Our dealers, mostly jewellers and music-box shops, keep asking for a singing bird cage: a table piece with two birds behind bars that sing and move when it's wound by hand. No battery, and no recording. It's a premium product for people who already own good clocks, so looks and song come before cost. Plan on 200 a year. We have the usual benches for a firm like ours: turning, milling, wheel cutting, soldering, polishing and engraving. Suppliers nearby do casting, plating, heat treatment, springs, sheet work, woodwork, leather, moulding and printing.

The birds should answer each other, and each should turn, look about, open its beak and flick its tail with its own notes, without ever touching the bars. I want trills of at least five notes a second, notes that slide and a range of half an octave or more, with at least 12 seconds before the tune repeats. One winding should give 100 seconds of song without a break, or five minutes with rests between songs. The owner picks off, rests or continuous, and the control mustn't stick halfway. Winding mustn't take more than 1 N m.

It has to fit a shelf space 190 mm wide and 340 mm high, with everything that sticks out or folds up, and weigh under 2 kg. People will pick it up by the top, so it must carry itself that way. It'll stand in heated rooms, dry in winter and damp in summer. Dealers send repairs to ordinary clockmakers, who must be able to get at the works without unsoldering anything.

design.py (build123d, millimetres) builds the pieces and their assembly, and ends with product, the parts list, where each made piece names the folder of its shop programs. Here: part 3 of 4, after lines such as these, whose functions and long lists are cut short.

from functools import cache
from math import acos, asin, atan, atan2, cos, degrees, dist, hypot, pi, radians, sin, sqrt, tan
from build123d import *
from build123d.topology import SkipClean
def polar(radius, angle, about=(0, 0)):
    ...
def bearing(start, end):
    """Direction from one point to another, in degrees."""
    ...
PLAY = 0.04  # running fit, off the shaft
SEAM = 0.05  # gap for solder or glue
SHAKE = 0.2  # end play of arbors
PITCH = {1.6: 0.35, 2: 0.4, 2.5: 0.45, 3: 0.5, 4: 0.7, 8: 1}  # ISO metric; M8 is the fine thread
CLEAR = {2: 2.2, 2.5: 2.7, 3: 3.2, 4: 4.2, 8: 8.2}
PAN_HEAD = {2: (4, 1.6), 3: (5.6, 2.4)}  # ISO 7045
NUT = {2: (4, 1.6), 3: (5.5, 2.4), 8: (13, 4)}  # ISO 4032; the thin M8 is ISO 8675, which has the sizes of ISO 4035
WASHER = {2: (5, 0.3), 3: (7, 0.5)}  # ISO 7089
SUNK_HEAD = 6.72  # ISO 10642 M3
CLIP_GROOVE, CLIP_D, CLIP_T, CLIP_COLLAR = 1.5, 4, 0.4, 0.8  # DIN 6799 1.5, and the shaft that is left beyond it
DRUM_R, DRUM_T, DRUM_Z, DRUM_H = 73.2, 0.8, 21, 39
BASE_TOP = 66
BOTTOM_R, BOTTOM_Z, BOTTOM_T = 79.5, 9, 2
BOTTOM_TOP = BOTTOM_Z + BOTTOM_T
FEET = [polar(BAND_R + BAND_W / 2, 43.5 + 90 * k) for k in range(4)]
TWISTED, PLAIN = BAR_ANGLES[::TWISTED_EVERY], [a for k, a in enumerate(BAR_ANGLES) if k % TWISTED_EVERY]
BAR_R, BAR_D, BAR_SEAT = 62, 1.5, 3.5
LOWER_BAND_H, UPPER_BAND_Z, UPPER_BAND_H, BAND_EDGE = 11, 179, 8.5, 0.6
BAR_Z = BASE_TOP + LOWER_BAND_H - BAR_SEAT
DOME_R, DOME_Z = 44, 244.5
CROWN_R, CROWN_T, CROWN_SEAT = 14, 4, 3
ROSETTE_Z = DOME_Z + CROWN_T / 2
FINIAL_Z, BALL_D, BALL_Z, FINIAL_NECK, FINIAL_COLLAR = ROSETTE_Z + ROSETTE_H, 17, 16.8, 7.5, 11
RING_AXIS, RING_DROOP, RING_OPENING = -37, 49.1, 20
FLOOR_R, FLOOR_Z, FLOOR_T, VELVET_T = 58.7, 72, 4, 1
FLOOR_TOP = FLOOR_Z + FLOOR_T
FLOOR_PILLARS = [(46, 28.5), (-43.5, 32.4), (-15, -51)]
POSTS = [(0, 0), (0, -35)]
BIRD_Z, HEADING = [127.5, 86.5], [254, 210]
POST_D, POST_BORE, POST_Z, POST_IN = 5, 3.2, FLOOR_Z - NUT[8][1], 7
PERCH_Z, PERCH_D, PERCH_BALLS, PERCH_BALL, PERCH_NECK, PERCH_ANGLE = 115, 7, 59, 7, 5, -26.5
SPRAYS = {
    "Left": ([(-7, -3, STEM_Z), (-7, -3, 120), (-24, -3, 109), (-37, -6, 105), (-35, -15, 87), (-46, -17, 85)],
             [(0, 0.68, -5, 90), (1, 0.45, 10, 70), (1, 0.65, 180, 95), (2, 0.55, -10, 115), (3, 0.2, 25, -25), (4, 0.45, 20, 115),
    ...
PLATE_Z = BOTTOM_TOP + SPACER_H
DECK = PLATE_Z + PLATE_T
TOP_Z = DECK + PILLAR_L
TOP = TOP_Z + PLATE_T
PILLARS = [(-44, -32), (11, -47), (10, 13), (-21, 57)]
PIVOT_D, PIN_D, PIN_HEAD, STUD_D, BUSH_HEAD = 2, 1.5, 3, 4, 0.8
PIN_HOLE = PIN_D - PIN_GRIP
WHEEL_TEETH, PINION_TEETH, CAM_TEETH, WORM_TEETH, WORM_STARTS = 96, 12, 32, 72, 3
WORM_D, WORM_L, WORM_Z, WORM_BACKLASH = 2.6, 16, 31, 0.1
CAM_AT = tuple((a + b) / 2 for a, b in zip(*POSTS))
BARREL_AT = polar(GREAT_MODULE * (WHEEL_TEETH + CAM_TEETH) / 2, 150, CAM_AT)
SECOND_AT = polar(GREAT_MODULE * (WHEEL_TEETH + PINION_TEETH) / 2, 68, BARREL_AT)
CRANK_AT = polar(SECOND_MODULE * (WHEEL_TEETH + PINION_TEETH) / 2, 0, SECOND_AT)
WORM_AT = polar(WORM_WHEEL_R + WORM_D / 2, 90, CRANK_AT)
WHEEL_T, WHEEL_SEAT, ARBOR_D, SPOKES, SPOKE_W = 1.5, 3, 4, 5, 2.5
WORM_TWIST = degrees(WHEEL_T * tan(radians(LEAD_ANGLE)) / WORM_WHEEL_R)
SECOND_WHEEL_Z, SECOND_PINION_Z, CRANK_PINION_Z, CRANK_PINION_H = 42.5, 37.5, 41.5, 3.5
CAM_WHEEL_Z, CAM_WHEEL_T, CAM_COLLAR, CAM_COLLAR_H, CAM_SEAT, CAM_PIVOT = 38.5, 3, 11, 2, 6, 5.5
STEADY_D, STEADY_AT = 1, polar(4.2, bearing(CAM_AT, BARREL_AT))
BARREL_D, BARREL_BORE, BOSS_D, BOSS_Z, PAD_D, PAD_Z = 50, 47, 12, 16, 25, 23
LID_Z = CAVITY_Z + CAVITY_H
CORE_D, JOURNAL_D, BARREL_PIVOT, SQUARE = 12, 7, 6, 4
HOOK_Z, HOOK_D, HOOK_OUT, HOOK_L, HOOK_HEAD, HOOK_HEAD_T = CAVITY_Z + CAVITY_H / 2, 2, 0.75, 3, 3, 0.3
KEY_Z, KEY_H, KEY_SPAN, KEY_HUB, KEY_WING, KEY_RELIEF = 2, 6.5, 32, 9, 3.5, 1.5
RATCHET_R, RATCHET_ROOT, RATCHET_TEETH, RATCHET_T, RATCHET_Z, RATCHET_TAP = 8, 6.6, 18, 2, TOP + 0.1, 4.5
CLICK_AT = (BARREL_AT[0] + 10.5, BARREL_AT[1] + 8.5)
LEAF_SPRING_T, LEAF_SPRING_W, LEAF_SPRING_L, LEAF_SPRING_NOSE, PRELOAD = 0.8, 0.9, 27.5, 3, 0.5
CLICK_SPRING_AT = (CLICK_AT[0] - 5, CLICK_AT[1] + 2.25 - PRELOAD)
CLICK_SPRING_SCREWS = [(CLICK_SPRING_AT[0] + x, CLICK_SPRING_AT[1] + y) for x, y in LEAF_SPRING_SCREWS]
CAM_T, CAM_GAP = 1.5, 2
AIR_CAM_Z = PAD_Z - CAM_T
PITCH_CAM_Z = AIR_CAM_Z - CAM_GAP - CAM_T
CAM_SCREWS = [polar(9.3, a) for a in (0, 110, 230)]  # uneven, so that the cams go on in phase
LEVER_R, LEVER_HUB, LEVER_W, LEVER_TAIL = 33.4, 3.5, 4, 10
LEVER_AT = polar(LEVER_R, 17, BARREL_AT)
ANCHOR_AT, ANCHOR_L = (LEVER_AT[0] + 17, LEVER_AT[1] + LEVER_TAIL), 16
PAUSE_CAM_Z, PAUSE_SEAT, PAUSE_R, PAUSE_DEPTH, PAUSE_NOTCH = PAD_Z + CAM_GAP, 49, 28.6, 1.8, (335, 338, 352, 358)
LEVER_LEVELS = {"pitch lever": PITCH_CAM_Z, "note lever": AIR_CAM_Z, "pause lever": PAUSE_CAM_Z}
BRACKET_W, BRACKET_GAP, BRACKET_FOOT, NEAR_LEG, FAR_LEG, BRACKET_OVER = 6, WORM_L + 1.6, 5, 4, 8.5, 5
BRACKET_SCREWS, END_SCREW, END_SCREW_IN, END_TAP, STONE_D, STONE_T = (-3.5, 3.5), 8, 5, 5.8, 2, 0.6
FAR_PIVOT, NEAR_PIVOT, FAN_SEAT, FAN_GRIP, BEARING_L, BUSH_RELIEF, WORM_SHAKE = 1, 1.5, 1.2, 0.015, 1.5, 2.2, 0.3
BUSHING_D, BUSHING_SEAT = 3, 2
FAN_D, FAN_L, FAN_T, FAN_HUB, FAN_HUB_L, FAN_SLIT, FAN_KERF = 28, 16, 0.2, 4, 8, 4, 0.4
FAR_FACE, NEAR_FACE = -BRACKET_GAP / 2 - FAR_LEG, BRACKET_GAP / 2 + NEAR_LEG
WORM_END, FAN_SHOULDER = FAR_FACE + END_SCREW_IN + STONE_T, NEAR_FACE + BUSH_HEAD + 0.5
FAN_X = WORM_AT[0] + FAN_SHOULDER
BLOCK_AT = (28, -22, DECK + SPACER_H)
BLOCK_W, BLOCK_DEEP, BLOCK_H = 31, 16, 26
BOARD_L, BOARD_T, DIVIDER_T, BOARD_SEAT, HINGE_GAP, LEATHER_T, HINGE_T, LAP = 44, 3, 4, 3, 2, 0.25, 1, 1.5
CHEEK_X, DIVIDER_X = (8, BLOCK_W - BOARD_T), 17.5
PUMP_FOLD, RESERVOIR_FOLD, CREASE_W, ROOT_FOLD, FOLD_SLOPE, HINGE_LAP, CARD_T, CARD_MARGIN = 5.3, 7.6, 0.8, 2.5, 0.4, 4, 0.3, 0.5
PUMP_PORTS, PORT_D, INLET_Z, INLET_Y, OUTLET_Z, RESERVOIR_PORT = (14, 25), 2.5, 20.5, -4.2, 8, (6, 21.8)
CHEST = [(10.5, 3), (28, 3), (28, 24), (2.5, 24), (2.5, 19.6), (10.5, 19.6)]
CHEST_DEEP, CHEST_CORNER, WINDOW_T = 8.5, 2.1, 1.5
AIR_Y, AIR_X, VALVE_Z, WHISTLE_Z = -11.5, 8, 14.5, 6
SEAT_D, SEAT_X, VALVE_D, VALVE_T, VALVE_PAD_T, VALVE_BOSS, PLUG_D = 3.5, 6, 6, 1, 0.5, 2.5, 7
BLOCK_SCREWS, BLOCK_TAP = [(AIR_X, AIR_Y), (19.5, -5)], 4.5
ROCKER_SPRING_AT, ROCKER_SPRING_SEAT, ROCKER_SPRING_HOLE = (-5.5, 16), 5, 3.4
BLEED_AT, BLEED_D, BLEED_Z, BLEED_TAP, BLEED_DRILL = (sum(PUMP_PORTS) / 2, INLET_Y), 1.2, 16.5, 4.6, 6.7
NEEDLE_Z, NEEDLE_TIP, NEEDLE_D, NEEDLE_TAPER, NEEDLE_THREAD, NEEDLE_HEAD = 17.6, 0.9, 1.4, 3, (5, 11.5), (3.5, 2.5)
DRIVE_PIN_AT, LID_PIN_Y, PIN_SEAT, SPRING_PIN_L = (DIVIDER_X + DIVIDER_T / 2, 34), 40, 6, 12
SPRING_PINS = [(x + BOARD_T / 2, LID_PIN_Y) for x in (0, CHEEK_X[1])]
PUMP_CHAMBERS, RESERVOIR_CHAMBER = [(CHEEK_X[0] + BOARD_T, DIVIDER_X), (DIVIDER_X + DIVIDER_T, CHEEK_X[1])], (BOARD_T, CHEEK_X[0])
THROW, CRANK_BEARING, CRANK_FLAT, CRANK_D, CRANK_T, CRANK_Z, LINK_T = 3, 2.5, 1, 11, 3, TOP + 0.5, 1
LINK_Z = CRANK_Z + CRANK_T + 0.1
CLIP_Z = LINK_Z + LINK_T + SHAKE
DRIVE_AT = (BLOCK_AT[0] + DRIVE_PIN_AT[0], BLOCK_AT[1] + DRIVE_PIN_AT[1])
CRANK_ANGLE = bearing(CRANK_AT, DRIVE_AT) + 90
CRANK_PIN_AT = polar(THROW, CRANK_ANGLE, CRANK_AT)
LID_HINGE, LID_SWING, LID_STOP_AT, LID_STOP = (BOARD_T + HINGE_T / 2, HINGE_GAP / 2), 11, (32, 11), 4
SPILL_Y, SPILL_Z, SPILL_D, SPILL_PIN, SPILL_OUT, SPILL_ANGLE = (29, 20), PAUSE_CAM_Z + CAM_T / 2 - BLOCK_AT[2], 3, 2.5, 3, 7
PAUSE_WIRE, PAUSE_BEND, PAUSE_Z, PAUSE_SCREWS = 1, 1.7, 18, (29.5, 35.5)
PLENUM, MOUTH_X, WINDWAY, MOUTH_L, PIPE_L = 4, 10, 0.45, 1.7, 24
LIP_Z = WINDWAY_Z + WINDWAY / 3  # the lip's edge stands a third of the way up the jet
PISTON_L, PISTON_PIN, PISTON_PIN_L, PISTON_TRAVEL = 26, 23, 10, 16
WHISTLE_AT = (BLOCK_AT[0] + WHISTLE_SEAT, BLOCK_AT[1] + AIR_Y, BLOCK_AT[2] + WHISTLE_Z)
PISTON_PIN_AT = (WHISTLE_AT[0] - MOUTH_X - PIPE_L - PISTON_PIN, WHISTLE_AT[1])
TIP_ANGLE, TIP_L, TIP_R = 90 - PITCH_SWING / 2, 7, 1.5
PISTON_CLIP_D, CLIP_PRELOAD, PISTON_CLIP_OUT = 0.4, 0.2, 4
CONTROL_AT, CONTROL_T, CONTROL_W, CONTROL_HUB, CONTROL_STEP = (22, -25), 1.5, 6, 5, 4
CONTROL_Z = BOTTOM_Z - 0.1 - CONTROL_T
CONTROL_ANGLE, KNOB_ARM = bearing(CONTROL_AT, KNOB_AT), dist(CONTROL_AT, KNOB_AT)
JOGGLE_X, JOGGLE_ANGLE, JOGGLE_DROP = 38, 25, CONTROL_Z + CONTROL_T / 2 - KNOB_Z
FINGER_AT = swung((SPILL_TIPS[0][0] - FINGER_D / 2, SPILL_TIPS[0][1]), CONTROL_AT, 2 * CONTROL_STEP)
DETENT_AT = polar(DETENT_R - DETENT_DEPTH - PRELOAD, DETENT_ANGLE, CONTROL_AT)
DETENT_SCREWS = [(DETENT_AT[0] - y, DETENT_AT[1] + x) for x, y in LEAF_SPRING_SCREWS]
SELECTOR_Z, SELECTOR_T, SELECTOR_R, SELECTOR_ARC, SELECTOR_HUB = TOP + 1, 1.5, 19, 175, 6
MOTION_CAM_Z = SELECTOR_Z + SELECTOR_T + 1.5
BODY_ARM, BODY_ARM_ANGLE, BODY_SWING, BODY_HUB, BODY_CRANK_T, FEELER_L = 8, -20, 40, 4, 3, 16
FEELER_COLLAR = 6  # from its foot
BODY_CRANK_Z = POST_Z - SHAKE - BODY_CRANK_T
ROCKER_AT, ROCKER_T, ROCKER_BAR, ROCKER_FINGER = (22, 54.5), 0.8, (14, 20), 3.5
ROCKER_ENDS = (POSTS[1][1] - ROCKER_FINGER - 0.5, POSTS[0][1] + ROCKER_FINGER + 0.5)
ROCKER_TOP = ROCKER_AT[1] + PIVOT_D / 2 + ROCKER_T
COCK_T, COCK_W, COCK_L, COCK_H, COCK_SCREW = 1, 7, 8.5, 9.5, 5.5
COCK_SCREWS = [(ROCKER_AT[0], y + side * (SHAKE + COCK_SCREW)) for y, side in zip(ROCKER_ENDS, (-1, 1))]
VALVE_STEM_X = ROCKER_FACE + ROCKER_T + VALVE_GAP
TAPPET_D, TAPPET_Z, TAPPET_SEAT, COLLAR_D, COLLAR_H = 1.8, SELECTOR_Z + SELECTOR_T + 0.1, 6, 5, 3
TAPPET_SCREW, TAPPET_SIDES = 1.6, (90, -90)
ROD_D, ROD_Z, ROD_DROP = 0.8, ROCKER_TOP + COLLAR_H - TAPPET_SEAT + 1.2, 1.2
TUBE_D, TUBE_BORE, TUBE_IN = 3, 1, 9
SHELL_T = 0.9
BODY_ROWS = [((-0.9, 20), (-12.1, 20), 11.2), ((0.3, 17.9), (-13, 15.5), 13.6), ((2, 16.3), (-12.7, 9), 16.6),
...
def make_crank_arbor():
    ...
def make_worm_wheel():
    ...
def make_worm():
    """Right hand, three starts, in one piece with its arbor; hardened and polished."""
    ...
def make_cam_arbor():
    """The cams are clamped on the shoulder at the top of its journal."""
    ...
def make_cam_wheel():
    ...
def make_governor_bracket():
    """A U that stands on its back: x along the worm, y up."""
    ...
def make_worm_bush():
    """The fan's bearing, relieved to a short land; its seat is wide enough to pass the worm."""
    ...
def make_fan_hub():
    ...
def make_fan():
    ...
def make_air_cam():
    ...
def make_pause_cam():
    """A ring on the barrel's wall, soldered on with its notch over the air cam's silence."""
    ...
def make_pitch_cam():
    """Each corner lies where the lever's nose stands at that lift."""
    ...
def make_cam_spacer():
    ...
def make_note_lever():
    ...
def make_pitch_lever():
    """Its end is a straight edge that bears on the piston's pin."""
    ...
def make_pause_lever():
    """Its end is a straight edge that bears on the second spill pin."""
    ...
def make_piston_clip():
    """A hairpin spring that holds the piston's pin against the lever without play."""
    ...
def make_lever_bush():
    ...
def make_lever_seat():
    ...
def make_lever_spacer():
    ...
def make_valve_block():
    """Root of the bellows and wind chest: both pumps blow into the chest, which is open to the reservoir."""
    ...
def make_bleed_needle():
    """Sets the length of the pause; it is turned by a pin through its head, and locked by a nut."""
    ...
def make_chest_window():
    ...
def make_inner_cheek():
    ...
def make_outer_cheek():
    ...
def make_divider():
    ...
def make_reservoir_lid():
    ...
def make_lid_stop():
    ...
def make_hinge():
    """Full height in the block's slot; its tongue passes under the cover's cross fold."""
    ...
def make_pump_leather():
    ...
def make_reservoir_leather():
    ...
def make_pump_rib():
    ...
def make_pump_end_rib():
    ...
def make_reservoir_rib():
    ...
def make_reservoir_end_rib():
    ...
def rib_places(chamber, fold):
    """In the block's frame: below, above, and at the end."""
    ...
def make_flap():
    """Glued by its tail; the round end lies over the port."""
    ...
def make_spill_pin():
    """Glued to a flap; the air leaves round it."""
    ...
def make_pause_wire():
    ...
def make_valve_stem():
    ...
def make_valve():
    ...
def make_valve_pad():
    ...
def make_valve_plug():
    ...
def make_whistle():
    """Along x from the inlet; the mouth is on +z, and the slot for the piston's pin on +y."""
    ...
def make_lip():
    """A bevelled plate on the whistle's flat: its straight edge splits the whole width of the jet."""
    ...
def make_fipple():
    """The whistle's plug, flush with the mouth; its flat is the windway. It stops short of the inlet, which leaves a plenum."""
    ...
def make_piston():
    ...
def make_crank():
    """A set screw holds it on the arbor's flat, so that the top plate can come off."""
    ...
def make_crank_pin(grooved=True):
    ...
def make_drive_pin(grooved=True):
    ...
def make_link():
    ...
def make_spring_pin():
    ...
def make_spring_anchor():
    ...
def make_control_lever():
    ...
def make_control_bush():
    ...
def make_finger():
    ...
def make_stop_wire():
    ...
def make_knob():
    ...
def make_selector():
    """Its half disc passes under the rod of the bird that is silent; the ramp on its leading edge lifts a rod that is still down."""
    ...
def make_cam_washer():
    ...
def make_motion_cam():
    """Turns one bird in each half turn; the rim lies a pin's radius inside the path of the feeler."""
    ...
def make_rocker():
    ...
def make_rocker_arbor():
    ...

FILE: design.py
def make_cock():
    """An angle that carries one end of the rocker's arbor."""
    height = ROCKER_AT[1] - TOP
    with BuildPart() as cock:
        with BuildSketch(Plane.XZ):
            Polygon((0, 0), (COCK_L, 0), (COCK_L, COCK_T), (COCK_T, COCK_T), (COCK_T, COCK_H), (0, COCK_H), align=None)
            fillet(vertices().sort_by_distance((0, 0, 0))[0], 2 * COCK_T)
            fillet(vertices().sort_by_distance((COCK_T, COCK_T, 0))[0], COCK_T)
        extrude(amount=COCK_W / 2, both=True)
        with Locations((COCK_SCREW, 0, 0)):
            Hole(CLEAR[2] / 2)
        with Locations(Plane((0, 0, height), z_dir=(1, 0, 0))):
            Hole((PIVOT_D + SEAM) / 2)
    return cock.part


def make_body_crank():
    with BuildPart() as crank:
        extrude(cut_holes(arm(((0, 0), BODY_HUB), ((BODY_ARM, 0), 2.5)), (TUBE_D, [(0, 0)]), (PIN_HOLE, [(BODY_ARM, 0)])), BODY_CRANK_T)
        with Locations(Plane((-BODY_HUB, 0, BODY_CRANK_T / 2), z_dir=(-1, 0, 0))):
            Hole(1, BODY_HUB)
    return crank.part


def make_feeler():
    """Its foot follows the motion cam, and the body spring's hook lies on its collar."""
    with BuildPart() as feeler:
        revolve(stepped((PIN_D, FEELER_COLLAR), (PIN_HEAD, FEELER_COLLAR + 1), (PIN_D, FEELER_L)), Axis.Z)
    return feeler.part


def make_tappet():
    """The foot of a bird's rod: its collar lies on the rocker, and its stem meets the selector. The rod slides 1.2 either way in it:
    once the floor stands on the movement, the screw is eased, the beak is held shut, and the screw is tightened from the side."""
    with BuildPart() as tappet:
        revolve(stepped((TAPPET_D, 0), (COLLAR_D, COLLAR_H), start=TAPPET_Z - ROCKER_TOP, edge=0.5), Axis.Z)
        with Locations((0, 0, COLLAR_H)):
            Hole((ROD_D + SEAM) / 2, TAPPET_SEAT)
        with Locations(Plane((COLLAR_D / 2, 0, COLLAR_H / 2), z_dir=(1, 0, 0))):
            Hole(TAPPET_SCREW / 2, (COLLAR_D - ROD_D) / 2 + 0.3)
    return tappet.part


# ---- Birds

def make_tall_tube():
    return cut_length(TUBE_D, BIRD_Z[0] + TUBE_IN - BODY_CRANK_Z, TUBE_BORE)


def make_short_tube():
    return cut_length(TUBE_D, BIRD_Z[1] + TUBE_IN - BODY_CRANK_Z, TUBE_BORE)


def make_long_rod():
    return cut_length(ROD_D, BIRD_Z[0] + CROSSHEAD_Z + LEVER_T + 0.3 - ROD_Z)


def make_short_rod():
    return cut_length(ROD_D, BIRD_Z[1] + CROSSHEAD_Z + LEVER_T + 0.3 - ROD_Z)


def make_steering_plate():
    """Fixed on the post; its pin turns the neck as the body swings. Two horns stop the neck's foot before the pin can leave its lever."""
    pin = (-STEER_R, 0)
    left, right = [(polar(HORN_R, 180 + side * HORN_ANGLE), HORN_TIP) for side in (1, -1)]
    with BuildSketch() as outline:
        add(arm(((0, 0), POST_D / 2 + 1), (pin, 1.3)))
        add(arm(left, ((0, 0), HORN_ROOT), right))
    with BuildPart() as plate:
        extrude(cut_holes(outline.sketch, (POST_D + SEAM, [(0, 0)]), (ROD_D + SEAM, [pin])), LEVER_T)
    return plate.part


def make_steering_pin():
    return cut_length(ROD_D, NECK_Z + LEVER_T - STEER_Z)


def make_neck_lever():
    """Its end is cut back, to swing past the post."""
    with BuildPart() as lever:
        with BuildSketch():
            Circle(NECK_HUB)
            Polygon((0, ROD_D / 2), (NECK_ARM, ROD_D / 2), (NECK_ARM - NECK_TAPER, NECK_BACK), (NECK_HUB, NECK_BACK), align=None)
            Circle((NECK_D + SEAM) / 2, mode=Mode.SUBTRACT)
        extrude(amount=LEVER_T)
    return lever.part


def neck_clip_line():
    radius, pin = NECK_BACK + NECK_CLIP_D / 2, -NECK_X - STEER_R
    wrap = 180 + degrees(asin((radius + NECK_CLIP_PRELOAD - (ROD_D + NECK_CLIP_D) / 2) / pin))
    with BuildLine() as line:
        leg = Line((NECK_ARM - NECK_TAPER, radius), (0, radius))
        bow = JernArc(leg @ 1, leg % 1, radius, wrap)
        PolarLine(bow @ 1, NECK_ARM - 0.4, direction=bow % 1)
    return line.wire()


def make_neck_clip():
    """A hairpin spring that holds the neck's lever against the steering pin. One leg is soldered; the bow stands clear of the hub."""
    return wire_form(neck_clip_line(), NECK_CLIP_D)


def make_neck():
    return cut_length(NECK_D, NECK_TOP - NECK_FOOT)


def make_bird_frame():
    """A channel on its side: the lower flange sits on the tube, both flanges carry the neck, and the web the tail's pin."""
    low, high, outer = POST_IN, FRAME_TOP, FRAME_Y + FRAME_T
    with BuildPart() as frame:
        with BuildSketch(Plane.YZ):
            with Locations((outer, (low + high) / 2)):
                RectangleRounded(20, high - low, 2 * FRAME_T, align=(Align.MAX, Align.CENTER))
            with Locations((FRAME_Y, (low + high) / 2)):
                RectangleRounded(20, high - low - 2 * FRAME_T, FRAME_T, align=(Align.MAX, Align.CENTER), mode=Mode.SUBTRACT)
        extrude(amount=20, both=True)
        with BuildSketch(Plane.XZ.offset(-FRAME_NEAR)):
            Polygon(*FRAME_SIDE, align=None)
        extrude(amount=FRAME_NEAR - outer, mode=Mode.INTERSECT)
        with BuildSketch(Plane.XZ.offset(-outer)):
            Polygon(*FRAME_TAIL, align=None)
        extrude(amount=FRAME_T)
        with Locations((0, 0, low + FRAME_T)):
            Hole((TUBE_D + SEAM) / 2, FRAME_T)
        with Locations((NECK_X, 0, high)):
            Hole(NECK_D / 2 + SEAM)
        with Locations((NECK_X - WIRE_AHEAD, 0, high)):
            Hole(ROD_D / 2 + 0.1, FRAME_T)
        with Locations(Plane((TAIL_PIN[0], outer, TAIL_PIN[1]), z_dir=(0, 1, 0))):
            Hole((TAIL_PIN_D + SEAM) / 2, FRAME_T)
    return frame.part


def make_crosshead():
    wire = (NECK_X - WIRE_AHEAD, 0)
    outline = arm((wire, 1.3), ((NECK_X, 0), 1.8), ((0, 0), 1.6), ((TAIL_PIN[0] - TAIL_ARM, 0), 1))
    with BuildPart() as crosshead:
        extrude(cut_holes(outline, (ROD_D + SEAM, [(0, 0), wire]), (NECK_D + 0.3, [(NECK_X, 0)])), LEVER_T)
    return crosshead.part


def make_beak_wire():
    return cut_length(ROD_D, JAW_Z - CROSSHEAD_Z)


def make_tail_arm():
    nose = (-TAIL_ARM, CROSSHEAD_Z - TAIL_PIN[1] - 0.7)
    with BuildPart() as lever:
        extrude(cut_holes(arm((nose, 0.7), ((-2.6, -0.2), 0.8), ((0, 0), 1.5), ((4, 0.4), 0.8), ((TAIL_TANG, 0.4), 0.8)),
                          (TAIL_PIN_D + 0.1, [(0, 0)])), LEVER_T)
    return lever.part


def make_tail_sleeve():
    return cut_length(TAIL_SLEEVE[0], FRAME_Y - LEVER_T / 2 - 0.1, TAIL_SLEEVE[1])


def body_section(back, belly, width, wall=0, side=0):
    """An elliptic section of the body, square to its spine; with side, the half on that side of y."""
    back, belly = Vector(back[0], 0, back[1]), Vector(belly[0], 0, belly[1])
    up = (back - belly).normalized()
    with BuildSketch(Plane((back + belly) / 2, x_dir=up, z_dir=up.cross(Vector(0, 1, 0)))) as section:
        with BuildLine():
            rim = [((back - belly).length / 2 - wall, width / 2 - wall, 30 * k) for k in range(7 if side else 12)]
            points = [(a * cos(radians(t)), (side or 1) * b * sin(radians(t))) for a, b, t in rim]
            if side:
                Spline(*points, tangents=[(0, side), (0, -side)])
                Line(points[-1], points[0])
            else:
                Spline(*points, periodic=True)
        make_face()
    return section.sketch.face()


@cache
def bird_bulk(wall=0, side=0):
    with BuildPart() as bulk:
        loft([body_section(*row, wall, side) for row in BODY_ROWS])
    return bulk.part


def shell_half(side):
    """Half of the body, open at neck and rump. The right one has a pad for the frame, the left one a boss for the tail's pin."""
    pad, reach, d = (FRAME_PAD, FRAME_Y + FRAME_T, 4) if side > 0 else (TAIL_PIN, LEVER_T / 2 + 0.2, 3)
    room = bird_bulk(SHELL_T)
    with BuildPart() as hollow:
        add(room)
        with BuildSketch(Plane.XZ.offset(-side * reach)):
            with Locations(pad):
                Circle(d / 2)
        extrude(amount=-side * 10, mode=Mode.SUBTRACT)
    outside = bird_bulk(0, side)
    with BuildPart() as half:
        add(outside)
        add(hollow.part, mode=Mode.SUBTRACT)
        Cylinder(POST_D / 2 + 0.4, 6, mode=Mode.SUBTRACT)
        if side < 0:
            with Locations(Plane((pad[0], -reach, pad[1]), z_dir=(0, 1, 0))):
                Hole(TAIL_PIN_D / 2 + 0.15, 2.6)
    return half.part


def make_right_shell():
    return shell_half(1)


def make_left_shell():
    return shell_half(-1)

@cache
def wing_bulk():
    with BuildPart() as bulk:
        for x, y, z, height, thick in WING_ROWS:
            with BuildSketch(Plane.YZ.offset(x)):
                with Locations((y, z)):
                    Ellipse(thick / 2, height / 2)
        loft()
    return bulk.part


@cache
def make_right_wing():
    outside, flank = wing_bulk(), bird_bulk(-SEAM)
    with BuildPart() as wing:
        add(outside)
        add(flank, mode=Mode.SUBTRACT)
        with BuildSketch(Plane.XZ):
            for x, z in WING_NOTCHES:
                Polygon((x, z + 0.2), (x, z - 0.2), (x + 12, z - 3.6), (x + 12, z - 2), align=None)
        extrude(amount=-12, mode=Mode.SUBTRACT)
    return wing.part


def make_left_wing():
    return mirror(make_right_wing(), Plane.XZ)


def tail_bulk(droop):
    with BuildPart() as bulk:
        for x, z, width, thick in TAIL_ROWS:
            with BuildSketch(Plane.YZ.offset(x)):
                with Locations((0, z - max(0, x - TAIL_BEND) * tan(radians(droop)))):
                    Ellipse(width / 2, thick / 2)
        loft()
    return bulk.part


def tail(droop):
    """The rump, which flattens to a seat for the tail's feathers."""
    outside = tail_bulk(droop)
    with BuildPart() as rump:
        add(outside)
        with Locations((TAIL_PIN[0], 0, TAIL_PIN[1] + 0.4)):
            Box(TAIL_TANG + 1, LEVER_T + 0.1, 1.9, align=(Align.MIN, Align.CENTER, Align.CENTER), mode=Mode.SUBTRACT)
    return rump.part


def make_red_tail():
    return tail(TAIL_DROOP)


def make_yellow_tail():
    return tail(0)


@cache
def head_bulk():
    with BuildPart() as bulk:
        for z, x, length, width in HEAD_ROWS[::-1]:
            with BuildSketch(Plane.XY.offset(z)):
                with Locations((x, 0)):
                    Ellipse(length / 2, width / 2)
        loft()
    return bulk.part


def make_head():
    """About the neck's axis; the beak points to -x."""
    outside = head_bulk()
    with BuildPart() as head:
        add(outside)
        with Locations((0, 0, FRAME_TOP + SEAM)):
            Cylinder(NECK_D, 4, align=UP)
        with BuildSketch(Plane.XZ):
            Polygon(*MOUTH, align=None)
        extrude(amount=JAW_W / 2 + 0.25, both=True, mode=Mode.SUBTRACT)
        with BuildSketch():
            Circle((NECK_D + 0.1) / 2)
            with BuildLine(mode=Mode.PRIVATE):
                way = CenterArc((0, 0), WIRE_AHEAD, 180 - HEAD_SWING / 2, HEAD_SWING)
            SlotArc(way, ROD_D + 0.5)
        extrude(amount=JAW_Z, mode=Mode.SUBTRACT)
        with Locations((JAW_PIN[0], 0, JAW_PIN[1])):
            Cylinder(ROD_D / 2 + SEAM, 14, rotation=(90, 0, 0), mode=Mode.SUBTRACT)
        with Locations(*[Plane((EYE_AT[0], side * (EYE_AT[1] + EYE_D), EYE_AT[2]), z_dir=(0, side, 0)) for side in (-1, 1)]):
            Hole((EYE_D + SEAM) / 2, 1.5 * EYE_D)
    return head.part


def make_upper_beak():
    low, high = JAW_Z + JAW_T + 0.1, MOUTH[0][1]
    with BuildPart() as beak:
        for x, width, height in ((-2, JAW_W + 0.4, high - low), (-5.5, JAW_W + 0.4, high - low), (-JAW_L - 0.5, 0.8, 0.7)):
            with BuildSketch(Plane.YZ.offset(x)):
                Polygon((-width / 2, low), (width / 2, low), (width / 2, low + height * 0.6), (width / 4, low + height),
                        (-width / 4, low + height), (-width / 2, low + height * 0.6), align=None)
        loft(ruled=True)
    return beak.part


def make_lower_beak():
    with BuildPart() as jaw:
        with BuildSketch(Plane.XY.offset(JAW_Z)):
            Polygon((-JAW_L, -0.4), (-5, -JAW_W / 2), (JAW_PIN[0], -JAW_W / 2), (JAW_PIN[0], JAW_W / 2), (-5, JAW_W / 2), (-JAW_L, 0.4),
                    align=None)
        extrude(amount=JAW_T)
        chamfer(jaw.edges().group_by(Axis.X)[0].sort_by(Axis.Z)[0], 0.5)
        with Locations((JAW_PIN[0], 0, JAW_PIN[1])):
            Cylinder(1.3, JAW_W, rotation=(90, 0, 0))
            Cylinder(ROD_D / 2 + 0.1, JAW_W, rotation=(90, 0, 0), mode=Mode.SUBTRACT)
    return jaw.part


def make_beak_pin():
    return cut_length(ROD_D, 10)


@cache
def make_feather(kind):
    """Its quill is at the origin, and its tip on +x."""
    edge, length, width, along, across = FEATHERS[kind]
    with BuildPart() as feather:
        with BuildSketch(Plane.YZ):
            with Locations((0, -across)):
                Circle(across + FEATHER_T)
                Circle(across, mode=Mode.SUBTRACT)
            Rectangle(width + 1, across, mode=Mode.INTERSECT)
        revolve(axis=Axis((0, 0, -along), (0, along, 0)), revolution_arc=degrees(asin(length / abs(along))) + 10)
        with BuildSketch():
            side = [(x * length, y * width) for x, y in edge]
            Polygon(*[(x, -y) for x, y in side], (length, 0), *side[::-1], align=None)
        extrude(amount=length, both=True, mode=Mode.INTERSECT)
    return feather.part


def on_skin(bulk, around, along):
    """A point of a lofted skin with its normal and the way to the rear, by degrees round it and per cent along it."""
    skin = bulk.faces().sort_by(SortBy.AREA)[-1]
    root, behind = [skin.position_at(around / 360, share / 100) for share in (along, along + 0.1)]
    up = skin.normal_at(root)
    return root, up.cross(behind - root).cross(up), up


def shingled(bulk, tract):
    """The side and the place of each feather of a tract, in the order in which they are laid."""
    for along, around, tilt in sorted([(along, around, tilt) for around, row in tract.items() for along, tilt in row], reverse=True):
        right = on_skin(bulk, around, along)
        sides = {"right": right} | ({"left": [Vector(v.X, -v.Y, v.Z) for v in right]} if right[0].Y > 0.1 else {})
        for side, frame in sides.items():
            yield side, Plane(*frame).location * Pos(0, 0, -FEATHER_SINK) * Rot(0, -tilt, 0)


def plumage(bird, head, droop):
    """Each feather of a placed bird: its kind, the piece that it is glued to, and its place."""
    cores = {"tail": (bird, tail_bulk(droop)), "wing": (bird, wing_bulk()), "shell": (bird, bird_bulk()), "head": (head, head_bulk())}
    return [(kind, core if core in ("tail", "head") else f"{side} {core}", cores[core][0] * place)
            for kind, core, tract in TRACTS for side, place in shingled(cores[core][1], tract)]


# ---- Springs and bought parts

def coil(name):
    wire, outside, _, _, fitted, _ = COILS[name]
    return cut_length(outside, fitted, outside - 2 * wire)


def make_lever_spring():
    return coil("Lever spring")


def make_body_spring():
    return coil("Body spring")


def make_reservoir_spring():
    return coil("Reservoir spring")


def make_valve_spring():
    return coil("Valve spring")


def make_rocker_spring():
    return coil("Rocker spring")


def make_rod_spring():
    return coil("Rod spring")


def make_pan_screw(size, length):
    d, height = PAN_HEAD[size]
    with BuildPart() as screw:
        Cylinder(d / 2, height, align=UP)
        fillet(screw.edges().sort_by(Axis.Z)[-1], height / 2)
        Cylinder(size / 2, length, align=DOWN)
        with Locations((0, 0, height)):
            for angle in (0, 90):
                Box(d / 2, d / 9, height / 2, rotation=(0, 0, angle), align=DOWN, mode=Mode.SUBTRACT)
    return screw.part


def make_sunk_screw(length):
    with BuildPart() as screw:
        Cone(1.5, SUNK_HEAD / 2, SUNK_HEAD / 2 - 1.5, align=DOWN)
        Cylinder(1.5, length, align=DOWN)
    return screw.part


def make_set_screw(size, length):
    with BuildPart() as screw:
        revolve(stepped((size, 0), start=-length), Axis.Z)
    return screw.part


def make_nut(size):
    flats, height = NUT[size]
    with BuildPart() as nut:
        with BuildSketch():
            RegularPolygon(flats / 2, 6, major_radius=False)
            Circle(size / 2, mode=Mode.SUBTRACT)
        extrude(amount=height)
    return nut.part


def make_washer(size):
    return cut_length(*WASHER[size], CLEAR[size])


def make_dowel(d, length):
    with BuildPart() as dowel:
        revolve(stepped((d, length), edge=0.15), Axis.Z)
    return dowel.part


def make_circlip():
    with BuildPart() as clip:
        with BuildSketch():
            Circle(CLIP_D / 2)
            Circle(CLIP_GROOVE / 2, mode=Mode.SUBTRACT)
            Rectangle(CLIP_D, 0.85 * CLIP_GROOVE, align=(Align.MIN, Align.CENTER), mode=Mode.SUBTRACT)
        extrude(amount=CLIP_T)
    return clip.part


def make_pivot_bushing():
    return cut_length(BUSHING_D, BEARING_L, FAR_PIVOT)


def make_endstone():
    return cut_length(STONE_D, STONE_T)


def make_eye():
    with BuildPart() as eye:
        Sphere(EYE_D / 2)
    return eye.part


# ---- Places

def at(point, z=0, turn=0):
    return Pos(point[0], point[1], z) * Rot(0, 0, turn)


def hung(point, z):
    """Upside down, as a screw that goes in from below."""
    return at(point, z) * Rot(180, 0, 0)


def aimed(origin, way, x_dir=None):
    return Plane(origin, x_dir=x_dir, z_dir=way).location


def in_mesh(driver_at, follower_at, driver_teeth, follower_teeth):
    """How far a follower is turned to mesh with a driver that has a tooth on +x."""
    line = bearing(driver_at, follower_at)
    return line + 180 + 180 / follower_teeth + line * driver_teeth / follower_teeth


def spot(place, *point):
    """A point of a placed piece, in the product's frame."""
    return list((place * Pos(*point)).position)


def way(place, *direction):
    return list((place * Pos(*direction)).position - place.position)


X, Y, Z = (1, 0, 0), (0, 1, 0), (0, 0, 1)
LEFT, FRONT, BELOW = (-1, 0, 0), (0, -1, 0), (0, 0, -1)
BLOCK = Pos(*BLOCK_AT)
CRANK_MESH, CAM_MESH = in_mesh(SECOND_AT, CRANK_AT, WHEEL_TEETH, PINION_TEETH), in_mesh(BARREL_AT, CAM_AT, WHEEL_TEETH, CAM_TEETH)
CRANK_SCREW = CRANK_MESH - CRANK_ANGLE
WORM = aimed((*WORM_AT, WORM_Z), X, FRONT)
WHISTLE = aimed(WHISTLE_AT, FRONT, LEFT)
TAPPETS = [at(post, ROCKER_TOP, side) for post, side in zip(POSTS, TAPPET_SIDES)]
PUMP_RIBS, RESERVOIR_RIBS = [rib_places(chamber, PUMP_FOLD) for chamber in PUMP_CHAMBERS], rib_places(RESERVOIR_CHAMBER, RESERVOIR_FOLD)
BIRDS = [at(post, z, heading - 180) for post, z, heading in zip(POSTS, BIRD_Z, HEADING)]
HEADS = [bird * Pos(NECK_X, 0, 0) * Rot(0, 0, HEAD_SWING / 2) for bird in BIRDS]
STEERING = [bird * Pos(0, 0, STEER_Z) * Rot(0, 0, -BODY_SWING / 2) for bird in BIRDS]
BODY_CRANKS = [at(post, BODY_CRANK_Z, BODY_ARM_ANGLE + 180 * k) for k, post in enumerate(POSTS)]
FEELERS = [spot(crank, BODY_ARM, 0, -4.3) for crank in BODY_CRANKS]
RING = at((0, 0), FINIAL_Z + BALL_Z, RING_AXIS)
CONTROL = at(CONTROL_AT, CONTROL_Z + CONTROL_T / 2, CONTROL_ANGLE)
SPRING_Z = BLOCK_H + 2.6
LEVER_TAIL_AT = (LEVER_AT[0] + LEVER_W / 2, LEVER_AT[1] + LEVER_TAIL)


def on_board(x, along=0, up=0):
    """A bellows board's frame, x across the block."""
    return BLOCK * aimed((x, along, up), X, Y)


if __name__ == "__main__":
    bar, first_strand, second_strand, leaf, foot = make_bar(), make_first_strand(), make_second_strand(), make_leaf(), make_foot()
    case_pillar, floor_pillar, plate_pillar, spacer = make_case_pillar(), make_floor_pillar(), make_plate_pillar(), make_spacer()
    flap, hinge, circlip, cock = make_flap(), make_hinge(), make_circlip(), make_cock()
    pump_rib, pump_end_rib, reservoir_rib = make_pump_rib(), make_pump_end_rib(), make_reservoir_rib()
    leaf_spring, rod_spring, lever_spring = make_leaf_spring(), make_rod_spring(), make_lever_spring()
    flange, steering_plate, steering_pin, body_crank = make_post_flange(), make_steering_plate(), make_steering_pin(), make_body_crank()
    frame, neck, neck_lever, crosshead, beak_wire = make_bird_frame(), make_neck(), make_neck_lever(), make_crosshead(), make_beak_wire()
    tail_arm, tail_sleeve, tappet = make_tail_arm(), make_tail_sleeve(), make_tappet()
    right_shell, left_shell, right_wing, left_wing = make_right_shell(), make_left_shell(), make_right_wing(), make_left_wing()
    head, upper_beak, lower_beak, beak_pin, eye = make_head(), make_upper_beak(), make_lower_beak(), make_beak_pin(), make_eye()
    m2, m3 = {length: make_pan_screw(2, length) for length in (3, 4, 5, 6, 8, 14)}, make_pan_screw(3, 8)
    sunk_screw, crank_screw, nut, post_nut = make_sunk_screw(10), make_set_screw(2, 3), make_nut(3), make_nut(8)
    hook, spill_pin, lever_spacer, feeler = make_hook(), make_spill_pin(), make_lever_spacer(), make_feeler()
    spring_pin, tail_pin = make_spring_pin(), make_dowel(TAIL_PIN_D, 6)
    small_nut, small_washer, tappet_screw = make_nut(2), make_washer(2), make_set_screw(TAPPET_SCREW, 2)
    red, yellow = plumages = [plumage(*places) for places in zip(BIRDS, HEADS, (TAIL_DROOP, 0))]
    worm_at, air_y = (*WORM_AT, WORM_Z), BLOCK_AT[1] + AIR_Y
    valve_at = BLOCK * aimed((CHEST[0][0], AIR_Y, VALVE_Z), X)

    assembly = Compound(children=[
        make_skirt(),  # Skirt-1
        Pos(0, 0, DRUM_Z) * make_drum(),  # Drum-1
        make_shoulder(),  # Shoulder-1
        Pos(0, 0, BOTTOM_Z) * make_bottom_plate(),  # Bottom plate-1
        *[at(p) * foot for p in FEET],  # Foot
        *[at(p, BOTTOM_TOP) * case_pillar for p in FEET],  # Case pillar
        Pos(0, 0, BASE_TOP) * make_lower_band(),  # Lower band-1
        Pos(0, 0, BASE_TOP) * make_lower_trim(),  # Lower trim-1
        Pos(0, 0, UPPER_BAND_Z) * make_upper_band(),  # Upper band-1
        Pos(0, 0, UPPER_BAND_Z) * make_upper_trim(),  # Upper trim-1
        *[at(polar(BAR_R, a), BAR_Z, a) * bar for a in PLAIN],  # Bar
        *[at(polar(BAR_R, a), BAR_Z, a) * first_strand for a in TWISTED],  # First strand
        *[at(polar(BAR_R, a), BAR_Z, a) * second_strand for a in TWISTED],  # Second strand
        Pos(0, 0, DOME_Z) * make_crown(),  # Crown-1
        Pos(0, 0, ROSETTE_Z) * make_rosette(),  # Rosette-1
        at((0, 0), FINIAL_Z, RING_AXIS) * make_finial(),  # Finial-1
        hung((0, 0), DOME_Z - CROWN_T / 2) * make_pendant(),  # Pendant-1
        RING * Rot(-RING_DROOP, 0, 0) * make_ring(),  # Ring-1

        Pos(0, 0, FLOOR_Z) * make_floor(),  # Floor-1
        Pos(0, 0, FLOOR_Z) * make_velvet(),  # Velvet-1
        *[at(p, (BOTTOM_TOP + FLOOR_Z) / 2) * floor_pillar for p in FLOOR_PILLARS],  # Floor pillar
        *[at(p, FLOOR_Z + FLOOR_T) * sunk_screw for p in FLOOR_PILLARS],  # Floor screw
        *[at(p, FLOOR_TOP) * flange for p in POSTS],  # Post flange
        *[at(p, POST_Z) * post_nut for p in POSTS],  # Post nut
        at(POSTS[0], POST_Z) * make_tall_post(),  # Tall post-1
        at(POSTS[1], POST_Z) * make_short_post(),  # Short post-1
        at(POSTS[0], PERCH_Z, PERCH_ANGLE) * Rot(0, 90, 0) * make_perch(),  # Perch-1
        Pos(SPRAYS["Left"][0][0]) * make_left_stem(),  # Left stem-1
        Pos(SPRAYS["Perch"][0][0]) * make_perch_stem(),  # Perch stem-1
        Pos(SPRAYS["Right"][0][0]) * make_right_stem(),  # Right stem-1
        Pos(SPRAYS["Front"][0][0]) * make_front_stem(),  # Front stem-1
        *[place * leaf for place in leaf_places()],  # Leaf

        Pos(0, 0, PLATE_Z) * make_pillar_plate(),  # Pillar plate-1
        Pos(0, 0, TOP_Z) * make_top_plate(),  # Top plate-1
        *[at(p, PLATE_Z) * plate_pillar for p in PILLARS],  # Plate pillar
        *[at(p, BOTTOM_TOP) * spacer for p in PILLARS],  # Spacer
        *[at(in_block(p), DECK) * spacer for p in BLOCK_SCREWS],  # Spacer
        *[hung(p, BOTTOM_Z) * make_pan_screw(3, 10) for p in PILLARS],  # Movement screw
        *[hung(p, BOTTOM_Z) * m3 for p in FLOOR_PILLARS],  # Pillar screw
        *[at(p, TOP) * nut for p in PILLARS],  # Nut
        at(CAM_AT, MOTION_CAM_Z + CAM_T) * make_washer(3),  # Nut washer-1
        at(CAM_AT, MOTION_CAM_Z + CAM_T + WASHER[3][1]) * nut,  # Nut-5

        at(BARREL_AT) * make_barrel(),  # Barrel-1
        at(BARREL_AT, LID_Z) * make_barrel_lid(),  # Barrel lid-1
        at(BARREL_AT) * make_barrel_arbor(),  # Barrel arbor-1
        at(BARREL_AT, HOOK_Z) * make_mainspring(),  # Mainspring-1
        at(BARREL_AT, HOOK_Z) * aimed((CORE_D / 2 + HOOK_OUT, 0, 0), X) * hook,  # Hook-1
        at(BARREL_AT, HOOK_Z) * aimed((BARREL_BORE / 2 - HOOK_OUT, 0, 0), LEFT) * hook,  # Hook-2
        at(BARREL_AT, KEY_Z) * make_key(),  # Key-1
        at(BARREL_AT, RATCHET_Z, 90) * make_ratchet(),  # Ratchet-1
        at(BARREL_AT, RATCHET_Z + RATCHET_T) * small_washer,  # Ratchet washer-1
        at(BARREL_AT, RATCHET_Z + RATCHET_T + WASHER[2][1]) * m2[4],  # Ratchet screw-1
        at(CLICK_AT, TOP + 0.2) * make_click(),  # Click-1
        at(CLICK_AT, TOP) * make_click_bush(),  # Click bush-1
        at(CLICK_AT, TOP + CAM_T + 0.3 + BUSH_HEAD) * m2[5],  # Click screw-1
        at(CLICK_SPRING_AT, TOP) * leaf_spring,  # Leaf spring-1
        at(DETENT_AT, BOTTOM_Z - LEAF_SPRING_T, 90) * leaf_spring,  # Leaf spring-2
        *[at(p, TOP + LEAF_SPRING_T) * m2[3] for p in CLICK_SPRING_SCREWS],  # Short screw
        *[hung(p, BOTTOM_Z - LEAF_SPRING_T) * m2[3] for p in DETENT_SCREWS],  # Short screw
        *[at(p, TOP + COCK_T) * m2[3] for p in COCK_SCREWS],  # Short screw

        at(SECOND_AT, 0, in_mesh(BARREL_AT, SECOND_AT, WHEEL_TEETH, PINION_TEETH)) * make_second_arbor(),  # Second arbor-1
        at(SECOND_AT, SECOND_WHEEL_Z) * make_second_wheel(),  # Second wheel-1
        at(CRANK_AT, 0, CRANK_MESH) * make_crank_arbor(),  # Crank arbor-1
        at(CRANK_AT, WORM_Z - WHEEL_T / 2, 90 - WORM_TWIST / 2) * make_worm_wheel(),  # Worm wheel-1
        WORM * make_worm(),  # Worm-1
        aimed(worm_at, FRONT, X) * make_governor_bracket(),  # Governor bracket-1
        *[hung((WORM_AT[0] + x, WORM_AT[1]), PLATE_Z) * m2[6] for x in BRACKET_SCREWS],  # Bracket screw
        WORM * hung((0, 0), FAR_FACE + END_SCREW_IN - END_SCREW) * make_set_screw(3, END_SCREW),  # End screw-1
        aimed(spot(WORM, 0, 0, FAR_FACE), LEFT, Z) * nut,  # Nut-6
        WORM * Pos(0, 0, WORM_END - STONE_T) * make_endstone(),  # Endstone-1
        WORM * Pos(0, 0, -BRACKET_GAP / 2 - BEARING_L) * make_pivot_bushing(),  # Pivot bushing-1
        WORM * make_worm_bush(),  # Worm bush-1
        Pos(spot(WORM, 0, 0, NEAR_FACE - NEAR_LEG / 2)) * Pos(0, 0, STUD_D / 2 - PLAY / 4 + 3) * crank_screw,  # Bush screw-1
        aimed((FAN_X, *worm_at[1:]), X, Z) * make_fan_hub(),  # Fan hub-1
        aimed((FAN_X, WORM_AT[1] + FAN_T / 2, WORM_Z), FRONT, X) * make_fan(),  # Fan-1

        at(BARREL_AT, PAUSE_CAM_Z) * make_pause_cam(),  # Pause cam-1
        at(BARREL_AT, AIR_CAM_Z) * make_air_cam(),  # Air cam-1
        at(BARREL_AT, PITCH_CAM_Z + CAM_T) * make_cam_spacer(),  # Cam spacer-1
        at(BARREL_AT, PITCH_CAM_Z) * make_pitch_cam(),  # Pitch cam-1
        *[at(BARREL_AT) * hung(p, PITCH_CAM_Z) * small_washer for p in CAM_SCREWS],  # Small washer
        *[at(BARREL_AT) * hung(p, PITCH_CAM_Z - WASHER[2][1]) * m2[8] for p in CAM_SCREWS],  # Cam screw
        at(LEVER_AT, DECK) * make_lever_seat(),  # Lever seat-1
        at(LEVER_AT, PITCH_CAM_Z) * make_pitch_lever(),  # Pitch lever-1
        at(PISTON_PIN_AT, PITCH_CAM_Z + CAM_T + PISTON_CLIP_D / 2, TIP_ANGLE) * make_piston_clip(),  # Piston clip-1
        *[at(LEVER_AT, z + CAM_T + SHAKE / 4) * lever_spacer for z in (PITCH_CAM_Z, AIR_CAM_Z)],  # Lever spacer
        at(LEVER_AT, AIR_CAM_Z) * make_note_lever(),  # Note lever-1
        at(LEVER_AT, PAUSE_CAM_Z) * make_pause_lever(),  # Pause lever-1
        at(LEVER_AT, DECK) * make_lever_bush(),  # Lever bush-1
        at(LEVER_AT, PAUSE_CAM_Z + CAM_T + 0.1 + BUSH_HEAD) * m2[14],  # Lever screw-1
        at(ANCHOR_AT, PLATE_Z) * make_spring_anchor(),  # Spring anchor-1
        *[aimed((*LEVER_TAIL_AT, z + CAM_T / 2), X) * lever_spring for z in LEVER_LEVELS.values()],  # Lever spring

        BLOCK * make_valve_block(),  # Valve block-1
        *[hung(in_block(p), PLATE_Z) * m3 for p in BLOCK_SCREWS],  # Pillar screw
        BLOCK * at(BLEED_AT, NEEDLE_Z) * make_bleed_needle(),  # Bleed needle-1
        BLOCK * at(BLEED_AT, BLOCK_H) * small_nut,  # Small nut-1
        BLOCK * aimed((0, -BLOCK_DEEP, 0), FRONT, X) * make_chest_window(),  # Chest window-1
        on_board(CHEEK_X[0]) * make_inner_cheek(),  # Inner cheek-1
        on_board(CHEEK_X[1]) * make_outer_cheek(),  # Outer cheek-1
        on_board(DIVIDER_X) * make_divider(),  # Divider-1
        on_board(BOARD_T, *LID_STOP_AT) * make_lid_stop(),  # Lid stop-1
        on_board(0) * make_reservoir_lid(),  # Reservoir lid-1
        *[on_board(x, -BOARD_SEAT) * hinge for x in (DIVIDER_X - HINGE_T, BOARD_T)],  # Hinge
        BLOCK * make_pump_leather(),  # Pump leather-1
        BLOCK * make_reservoir_leather(),  # Reservoir leather-1
        *[BLOCK * place * pump_rib for places in PUMP_RIBS for place in places[:2]],  # Pump rib
        *[BLOCK * places[2] * pump_end_rib for places in PUMP_RIBS],  # Pump end rib
        *[BLOCK * place * reservoir_rib for place in RESERVOIR_RIBS[:2]],  # Reservoir rib
        BLOCK * RESERVOIR_RIBS[2] * make_reservoir_end_rib(),  # Reservoir end rib-1
        *[BLOCK * aimed((x, 0, INLET_Z), Y, BELOW) * flap for x in PUMP_PORTS],  # Flap
        *[BLOCK * aimed((x, CHEST_DEEP - BLOCK_DEEP, OUTLET_Z), FRONT, Z) * flap for x in PUMP_PORTS],  # Flap
        *[BLOCK * aimed((BOARD_T, y, SPILL_Z), X, Z) * flap for y in SPILL_Y],  # Flap
        *[BLOCK * aimed((BOARD_T, y, SPILL_Z), LEFT) * spill_pin for y in SPILL_Y],  # Spill pin
        BLOCK * make_pause_wire(),  # Pause wire-1
        *[BLOCK * aimed((-PAUSE_WIRE, y, PAUSE_Z), LEFT) * small_washer for y in PAUSE_SCREWS],  # Wire washer
        *[BLOCK * aimed((-PAUSE_WIRE - WASHER[2][1], y, PAUSE_Z), LEFT) * m2[6] for y in PAUSE_SCREWS],  # Wire screw
        *[BLOCK * aimed((BOARD_T, y, PAUSE_Z), X, Y) * small_nut for y in PAUSE_SCREWS],  # Small nut
        *[BLOCK * at(p, BLOCK_H - PIN_SEAT) * spring_pin for p in SPRING_PINS],  # Spring pin
        BLOCK * aimed(((BOARD_T + PIN_D) / 2, LID_PIN_Y, SPRING_Z), X) * make_reservoir_spring(),  # Reservoir spring-1
        at(DRIVE_AT) * make_drive_pin(),  # Drive pin-1
        at(CRANK_AT, CRANK_Z, CRANK_ANGLE) * make_crank(),  # Crank-1
        at(CRANK_AT, CRANK_Z + CRANK_T / 2, CRANK_MESH) * aimed((CRANK_FLAT + 4, 0, 0), X) * make_set_screw(2, 4),  # Arbor screw-1
        at(CRANK_PIN_AT) * make_crank_pin(),  # Crank pin-1

        at(CRANK_PIN_AT, LINK_Z, bearing(CRANK_PIN_AT, DRIVE_AT)) * make_link(),  # Link-1
        *[at(p, CLIP_Z + SEAM / 2) * circlip for p in (CRANK_PIN_AT, DRIVE_AT)],  # Circlip
        aimed((VALVE_STEM_X, air_y, BLOCK_AT[2] + VALVE_Z), X) * make_valve_stem(),  # Valve stem-1
        valve_at * make_valve_pad(),  # Valve pad-1
        valve_at * Pos(0, 0, VALVE_PAD_T) * make_valve(),  # Valve-1
        valve_at * Pos(0, 0, VALVE_PAD_T + VALVE_T) * make_valve_spring(),  # Valve spring-1
        BLOCK * aimed((CHEST[1][0], AIR_Y, VALVE_Z), X) * make_valve_plug(),  # Valve plug-1
        WHISTLE * make_whistle(),  # Whistle-1
        WHISTLE * Pos(MOUTH_X + MOUTH_L, 0, LIP_Z) * make_lip(),  # Lip-1
        WHISTLE * aimed((PLENUM, 0, 0), X, Z) * make_fipple(),  # Fipple-1
        WHISTLE * aimed((MOUTH_X + PIPE_L, 0, 0), X, Z) * make_piston(),  # Piston-1
        at(PISTON_PIN_AT, DECK + 0.8) * make_dowel(PIN_D, PISTON_PIN_L),  # Piston pin-1

        CONTROL * make_control_lever(),  # Control lever-1
        hung(CONTROL_AT, BOTTOM_Z) * make_control_bush(),  # Control bush-1
        hung(CONTROL_AT, CONTROL_Z - 0.1 - BUSH_HEAD) * m2[6],  # Control screw-1
        at(CONTROL_AT, BOTTOM_TOP) * small_nut,  # Control nut-1
        at(FINGER_AT, CONTROL_Z) * make_finger(),  # Finger-1
        make_stop_wire(),  # Stop wire-1
        CONTROL * aimed((KNOB_ARM, 0, -JOGGLE_DROP), LEFT) * make_knob(),  # Knob-1

        at(CAM_AT) * make_cam_arbor(),  # Cam arbor-1
        at(CAM_AT, CAM_WHEEL_Z, CAM_MESH) * make_cam_wheel(),  # Cam wheel-1
        at(CAM_AT) * at(STEADY_AT, CAM_WHEEL_Z - CAM_COLLAR_H) * make_dowel(STEADY_D, CAM_COLLAR_H + CAM_WHEEL_T),  # Steady pin-1
        at(CAM_AT, SELECTOR_Z) * make_selector(),  # Selector-1
        at(CAM_AT, SELECTOR_Z + SELECTOR_T) * make_cam_washer(),  # Cam washer-1
        at(CAM_AT, MOTION_CAM_Z) * make_motion_cam(),  # Motion cam-1
        Pos(ROCKER_AT[0], 0, ROCKER_AT[1]) * make_rocker(),  # Rocker-1
        aimed((ROCKER_AT[0], ROCKER_ENDS[0] - SHAKE - COCK_T - 0.3, ROCKER_AT[1]), Y) * make_rocker_arbor(),  # Rocker arbor-1
        *[at((ROCKER_AT[0], y + side * SHAKE), TOP, 90 * side) * cock for y, side in zip(ROCKER_ENDS, (-1, 1))],  # Cock
        BLOCK * aimed((ROCKER_SPRING_SEAT, *ROCKER_SPRING_AT), LEFT) * make_rocker_spring(),  # Rocker spring-1
        *[place * body_crank for place in BODY_CRANKS],  # Body crank
        *[place * Pos(BODY_ARM, 0, BODY_CRANK_T - FEELER_L) * feeler for place in BODY_CRANKS],  # Feeler
        *[place * aimed((-TUBE_D / 2 - 3, 0, BODY_CRANK_T / 2), LEFT) * crank_screw for place in BODY_CRANKS],  # Crank screw
        aimed(FEELERS[0], Vector(FEELERS[1]) - Vector(FEELERS[0])) * Pos(0, 0, PIN_D / 2) * make_body_spring(),  # Body spring-1
        *[place * tappet for place in TAPPETS],  # Tappet
        *[place * aimed((ROD_D / 2 + 2, 0, COLLAR_H / 2), X) * tappet_screw for place in TAPPETS],  # Tappet screw
        *[at(p, ROCKER_TOP + COLLAR_H) * rod_spring for p in POSTS],  # Rod spring

        at(POSTS[0], BODY_CRANK_Z) * make_tall_tube(),  # Tall tube-1
        at(POSTS[1], BODY_CRANK_Z) * make_short_tube(),  # Short tube-1
        at(POSTS[0], ROD_Z) * make_long_rod(),  # Long rod-1
        at(POSTS[1], ROD_Z) * make_short_rod(),  # Short rod-1
        *[place * steering_plate for place in STEERING],  # Steering plate
        *[place * Pos(-STEER_R, 0, 0) * steering_pin for place in STEERING],  # Steering pin
        *[bird * frame for bird in BIRDS],  # Bird frame
        *[bird * Pos(0, 0, CROSSHEAD_Z) * crosshead for bird in BIRDS],  # Crosshead
        *[bird * Pos(NECK_X - WIRE_AHEAD, 0, CROSSHEAD_Z) * beak_wire for bird in BIRDS],  # Beak wire
        *[place * Pos(0, 0, NECK_FOOT) * neck for place in HEADS],  # Neck
        *[place * Pos(0, 0, NECK_Z) * neck_lever for place in HEADS],  # Neck lever
        *[place * Pos(0, 0, NECK_Z + LEVER_T / 2) * make_neck_clip() for place in HEADS],  # Neck clip
        *[bird * aimed((TAIL_PIN[0], FRAME_Y + FRAME_T, TAIL_PIN[1]), FRONT) * tail_pin for bird in BIRDS],  # Tail pin
        *[bird * aimed((TAIL_PIN[0], FRAME_Y, TAIL_PIN[1]), FRONT) * tail_sleeve for bird in BIRDS],  # Tail sleeve
        *[bird * aimed((TAIL_PIN[0], LEVER_T / 2, TAIL_PIN[1]), FRONT, X) * tail_arm for bird in BIRDS],  # Tail arm
        BIRDS[0] * right_shell,  # Red right shell-1
        BIRDS[0] * left_shell,  # Red left shell-1
        BIRDS[0] * right_wing,  # Red right wing-1
        BIRDS[0] * left_wing,  # Red left wing-1
        BIRDS[0] * make_red_tail(),  # Red tail-1
        HEADS[0] * head,  # Red head-1
        BIRDS[1] * right_shell,  # Yellow right shell-1
        BIRDS[1] * left_shell,  # Yellow left shell-1
        BIRDS[1] * right_wing,  # Yellow right wing-1
        BIRDS[1] * left_wing,  # Yellow left wing-1
        BIRDS[1] * make_yellow_tail(),  # Yellow tail-1
        HEADS[1] * head,  # Yellow head-1
        *[place * upper_beak for place in HEADS],  # Upper beak
        *[place * lower_beak for place in HEADS],  # Lower beak
        *[place * aimed((JAW_PIN[0], -5, JAW_PIN[1]), Y) * beak_pin for place in HEADS],  # Beak pin
        *[place * Pos(EYE_AT[0], side * EYE_AT[1], EYE_AT[2]) * eye for place in HEADS for side in (-1, 1)],  # Eye
        *[place * make_feather(kind) for kind, _, place in red if kind == "head"],  # Red head feather
        *[place * make_feather(kind) for kind, _, place in red if kind == "neck"],  # Red neck feather
        *[place * make_feather(kind) for kind, _, place in red if kind == "back"],  # Red back feather
        *[place * make_feather(kind) for kind, _, place in red if kind == "body"],  # Red body feather
        *[place * make_feather(kind) for kind, _, place in red if kind == "wing"],  # Red wing feather
        *[place * make_feather(kind) for kind, _, place in red if kind == "tail"],  # Red tail feather
        *[place * make_feather(kind) for kind, _, place in yellow if kind == "head"],  # Yellow head feather
        *[place * make_feather(kind) for kind, _, place in yellow if kind == "neck"],  # Yellow neck feather
        *[place * make_feather(kind) for kind, _, place in yellow if kind == "back"],  # Yellow back feather
        *[place * make_feather(kind) for kind, _, place in yellow if kind == "body"],  # Yellow body feather
        *[place * make_feather(kind) for kind, _, place in yellow if kind == "wing"],  # Yellow wing feather
        *[place * make_feather(kind) for kind, _, place in yellow if kind == "tail"],  # Yellow tail feather
    ])

    # ---- The product

    def copies(name, *numbers):
        return [f"{name}-{k}" for k in numbers]

    def one(*names):
        return [f"{name}-1" for name in names]

    def made(material, finish, *names, **more):
        return {name: {"folder": name.lower().replace(" ", "_"), "material": material, "finish": finish, **more} for name in names}

    def threaded(size, start, end, male=True):
        return {"male": male, "d": size, "pitch": PITCH[size], "from": [0, 0, start], "to": [0, 0, end]}

    def put(names, side, travel=12):
        return {"put": [names] if isinstance(names, str) else names, "from": list(side), "travel": travel}

    def group(name, *steps):
        return {"group": name, "steps": [{"put": [steps[0]]}, *steps[1:]]}

    def hinge_at(name, point, axis=Z, on="frame", **more):
        return {"name": name, "type": "hinge", "on": on, "moves": name, "at": list(point), "axis": list(axis), **more}

    def slide_at(name, point, axis, travel, on="frame"):
        return {"name": name, "type": "slide", "on": on, "moves": name, "at": list(point), "axis": list(axis), "range": travel}

    def spring(copy, one_body, start, other_body, end):
        return {"copy": copy, "from": [one_body, list(start)], "to": [other_body, list(end)]}

    SHEET, TURNED, STEEL, LEVER_STEEL, WIRE = "brass C260", "brass C360", "alloy steel 42CrMo4", "steel C45", "spring steel"
    PLUMAGE = {"Red": {"shell": "#a5321c", "wing": "#8a4526", "tail": "#7d3b22", "head": "#b0182a"},
               "Yellow": {"shell": "#c08a1e", "wing": "#23384a", "tail": "#a09a3c", "head": "#e8941a"}}
    DYES = {"head": "head", "neck": "head", "back": "shell", "body": "shell", "wing": "wing", "tail": "tail"}
    FEATHERED = ("right shell", "left shell", "right wing", "left wing", "tail", "head")
    pieces = {
        **made(SHEET, "gold", "Skirt", "Drum", "Shoulder", "Lower band", "Upper band", "Bar", "Tall post", "Short post"),
        **made(SHEET, "gold", "Ring", set=True),
        **made(TURNED, "gold", "Foot", "Crown", "Finial", "Pendant", "Post flange", "Perch", "Knob", "Key"),
        **made("brass CC754S", "gold", "Rosette"),
        **made("aluminium 5052-H32", "aluminium", "Bottom plate"),
        **made("aluminium 6061-T6", "aluminium", "Valve block"),
        **made(SHEET, "brass", "Pillar plate", "Top plate", "Second wheel", "Worm wheel", "Cam wheel", "Governor bracket", "Air cam",
               "Pitch cam", "Pause cam", "Cam spacer", "Motion cam", "Selector", "Crank", "Link", "Rocker", "Cock", "Body crank",
               "Control lever", "Whistle", "Lip", "Valve stem", "Tall tube", "Short tube", "Steering plate", "Bird frame", "Crosshead",
               "Neck lever", "Tail arm", "Tail sleeve"),
        **made(TURNED, "brass", "Case pillar", "Floor pillar", "Plate pillar", "Spacer", "Barrel", "Barrel lid", "Click bush", "Lever bush",
               "Lever seat", "Lever spacer", "Fan hub", "Worm bush", "Spill pin", "Valve", "Valve plug", "Fipple", "Piston", "Cam washer",
               "Tappet", "Bleed needle"),
        **made(STEEL, "steel", "Barrel arbor", "Second arbor", "Crank arbor", "Cam arbor", "Worm", "Hook", "Crank pin", "Drive pin",
               "Spring pin", "Spring anchor", "Feeler"),
        **made("free-cutting steel 11SMnPb30", "blackened steel", "Control bush", "Finger"),
        **made(LEVER_STEEL, "steel", "Click", "Note lever", "Pitch lever", "Pause lever"),
        **made(LEVER_STEEL, "blackened steel", "Ratchet"),
        **made("stainless steel 304", "steel", "Rocker arbor", "Long rod", "Short rod", "Beak wire", "Neck", "Steering pin", "Beak pin"),
        **made(WIRE, "steel", "Fan", "Pause wire", "Stop wire", *COILS),
        **made(WIRE, "blackened steel", "Leaf spring", flexible=True),
        **made("phosphor bronze", "bronze", "Piston clip", "Neck clip", flexible=True),
        **made("plywood", "birch", "Floor", "Inner cheek", "Outer cheek", "Divider", "Reservoir lid", "Lid stop"),
        **made("leather", "#eadfc8 leather", "Pump leather", "Reservoir leather", "Hinge", "Flap", "Valve pad"),
        **made("card", "white card", "Pump rib", "Pump end rib", "Reservoir rib", "Reservoir end rib", flexible=True),
        **made("acrylic", "clear", "Chest window"),
        **made("fabric", "#20223a fabric", "Velvet"),
        **made("fabric", "#2f5a36 fabric", "Leaf"),
        **made("copper", "#4a3320 paint", *[f"{spray} stem" for spray in SPRAYS]),
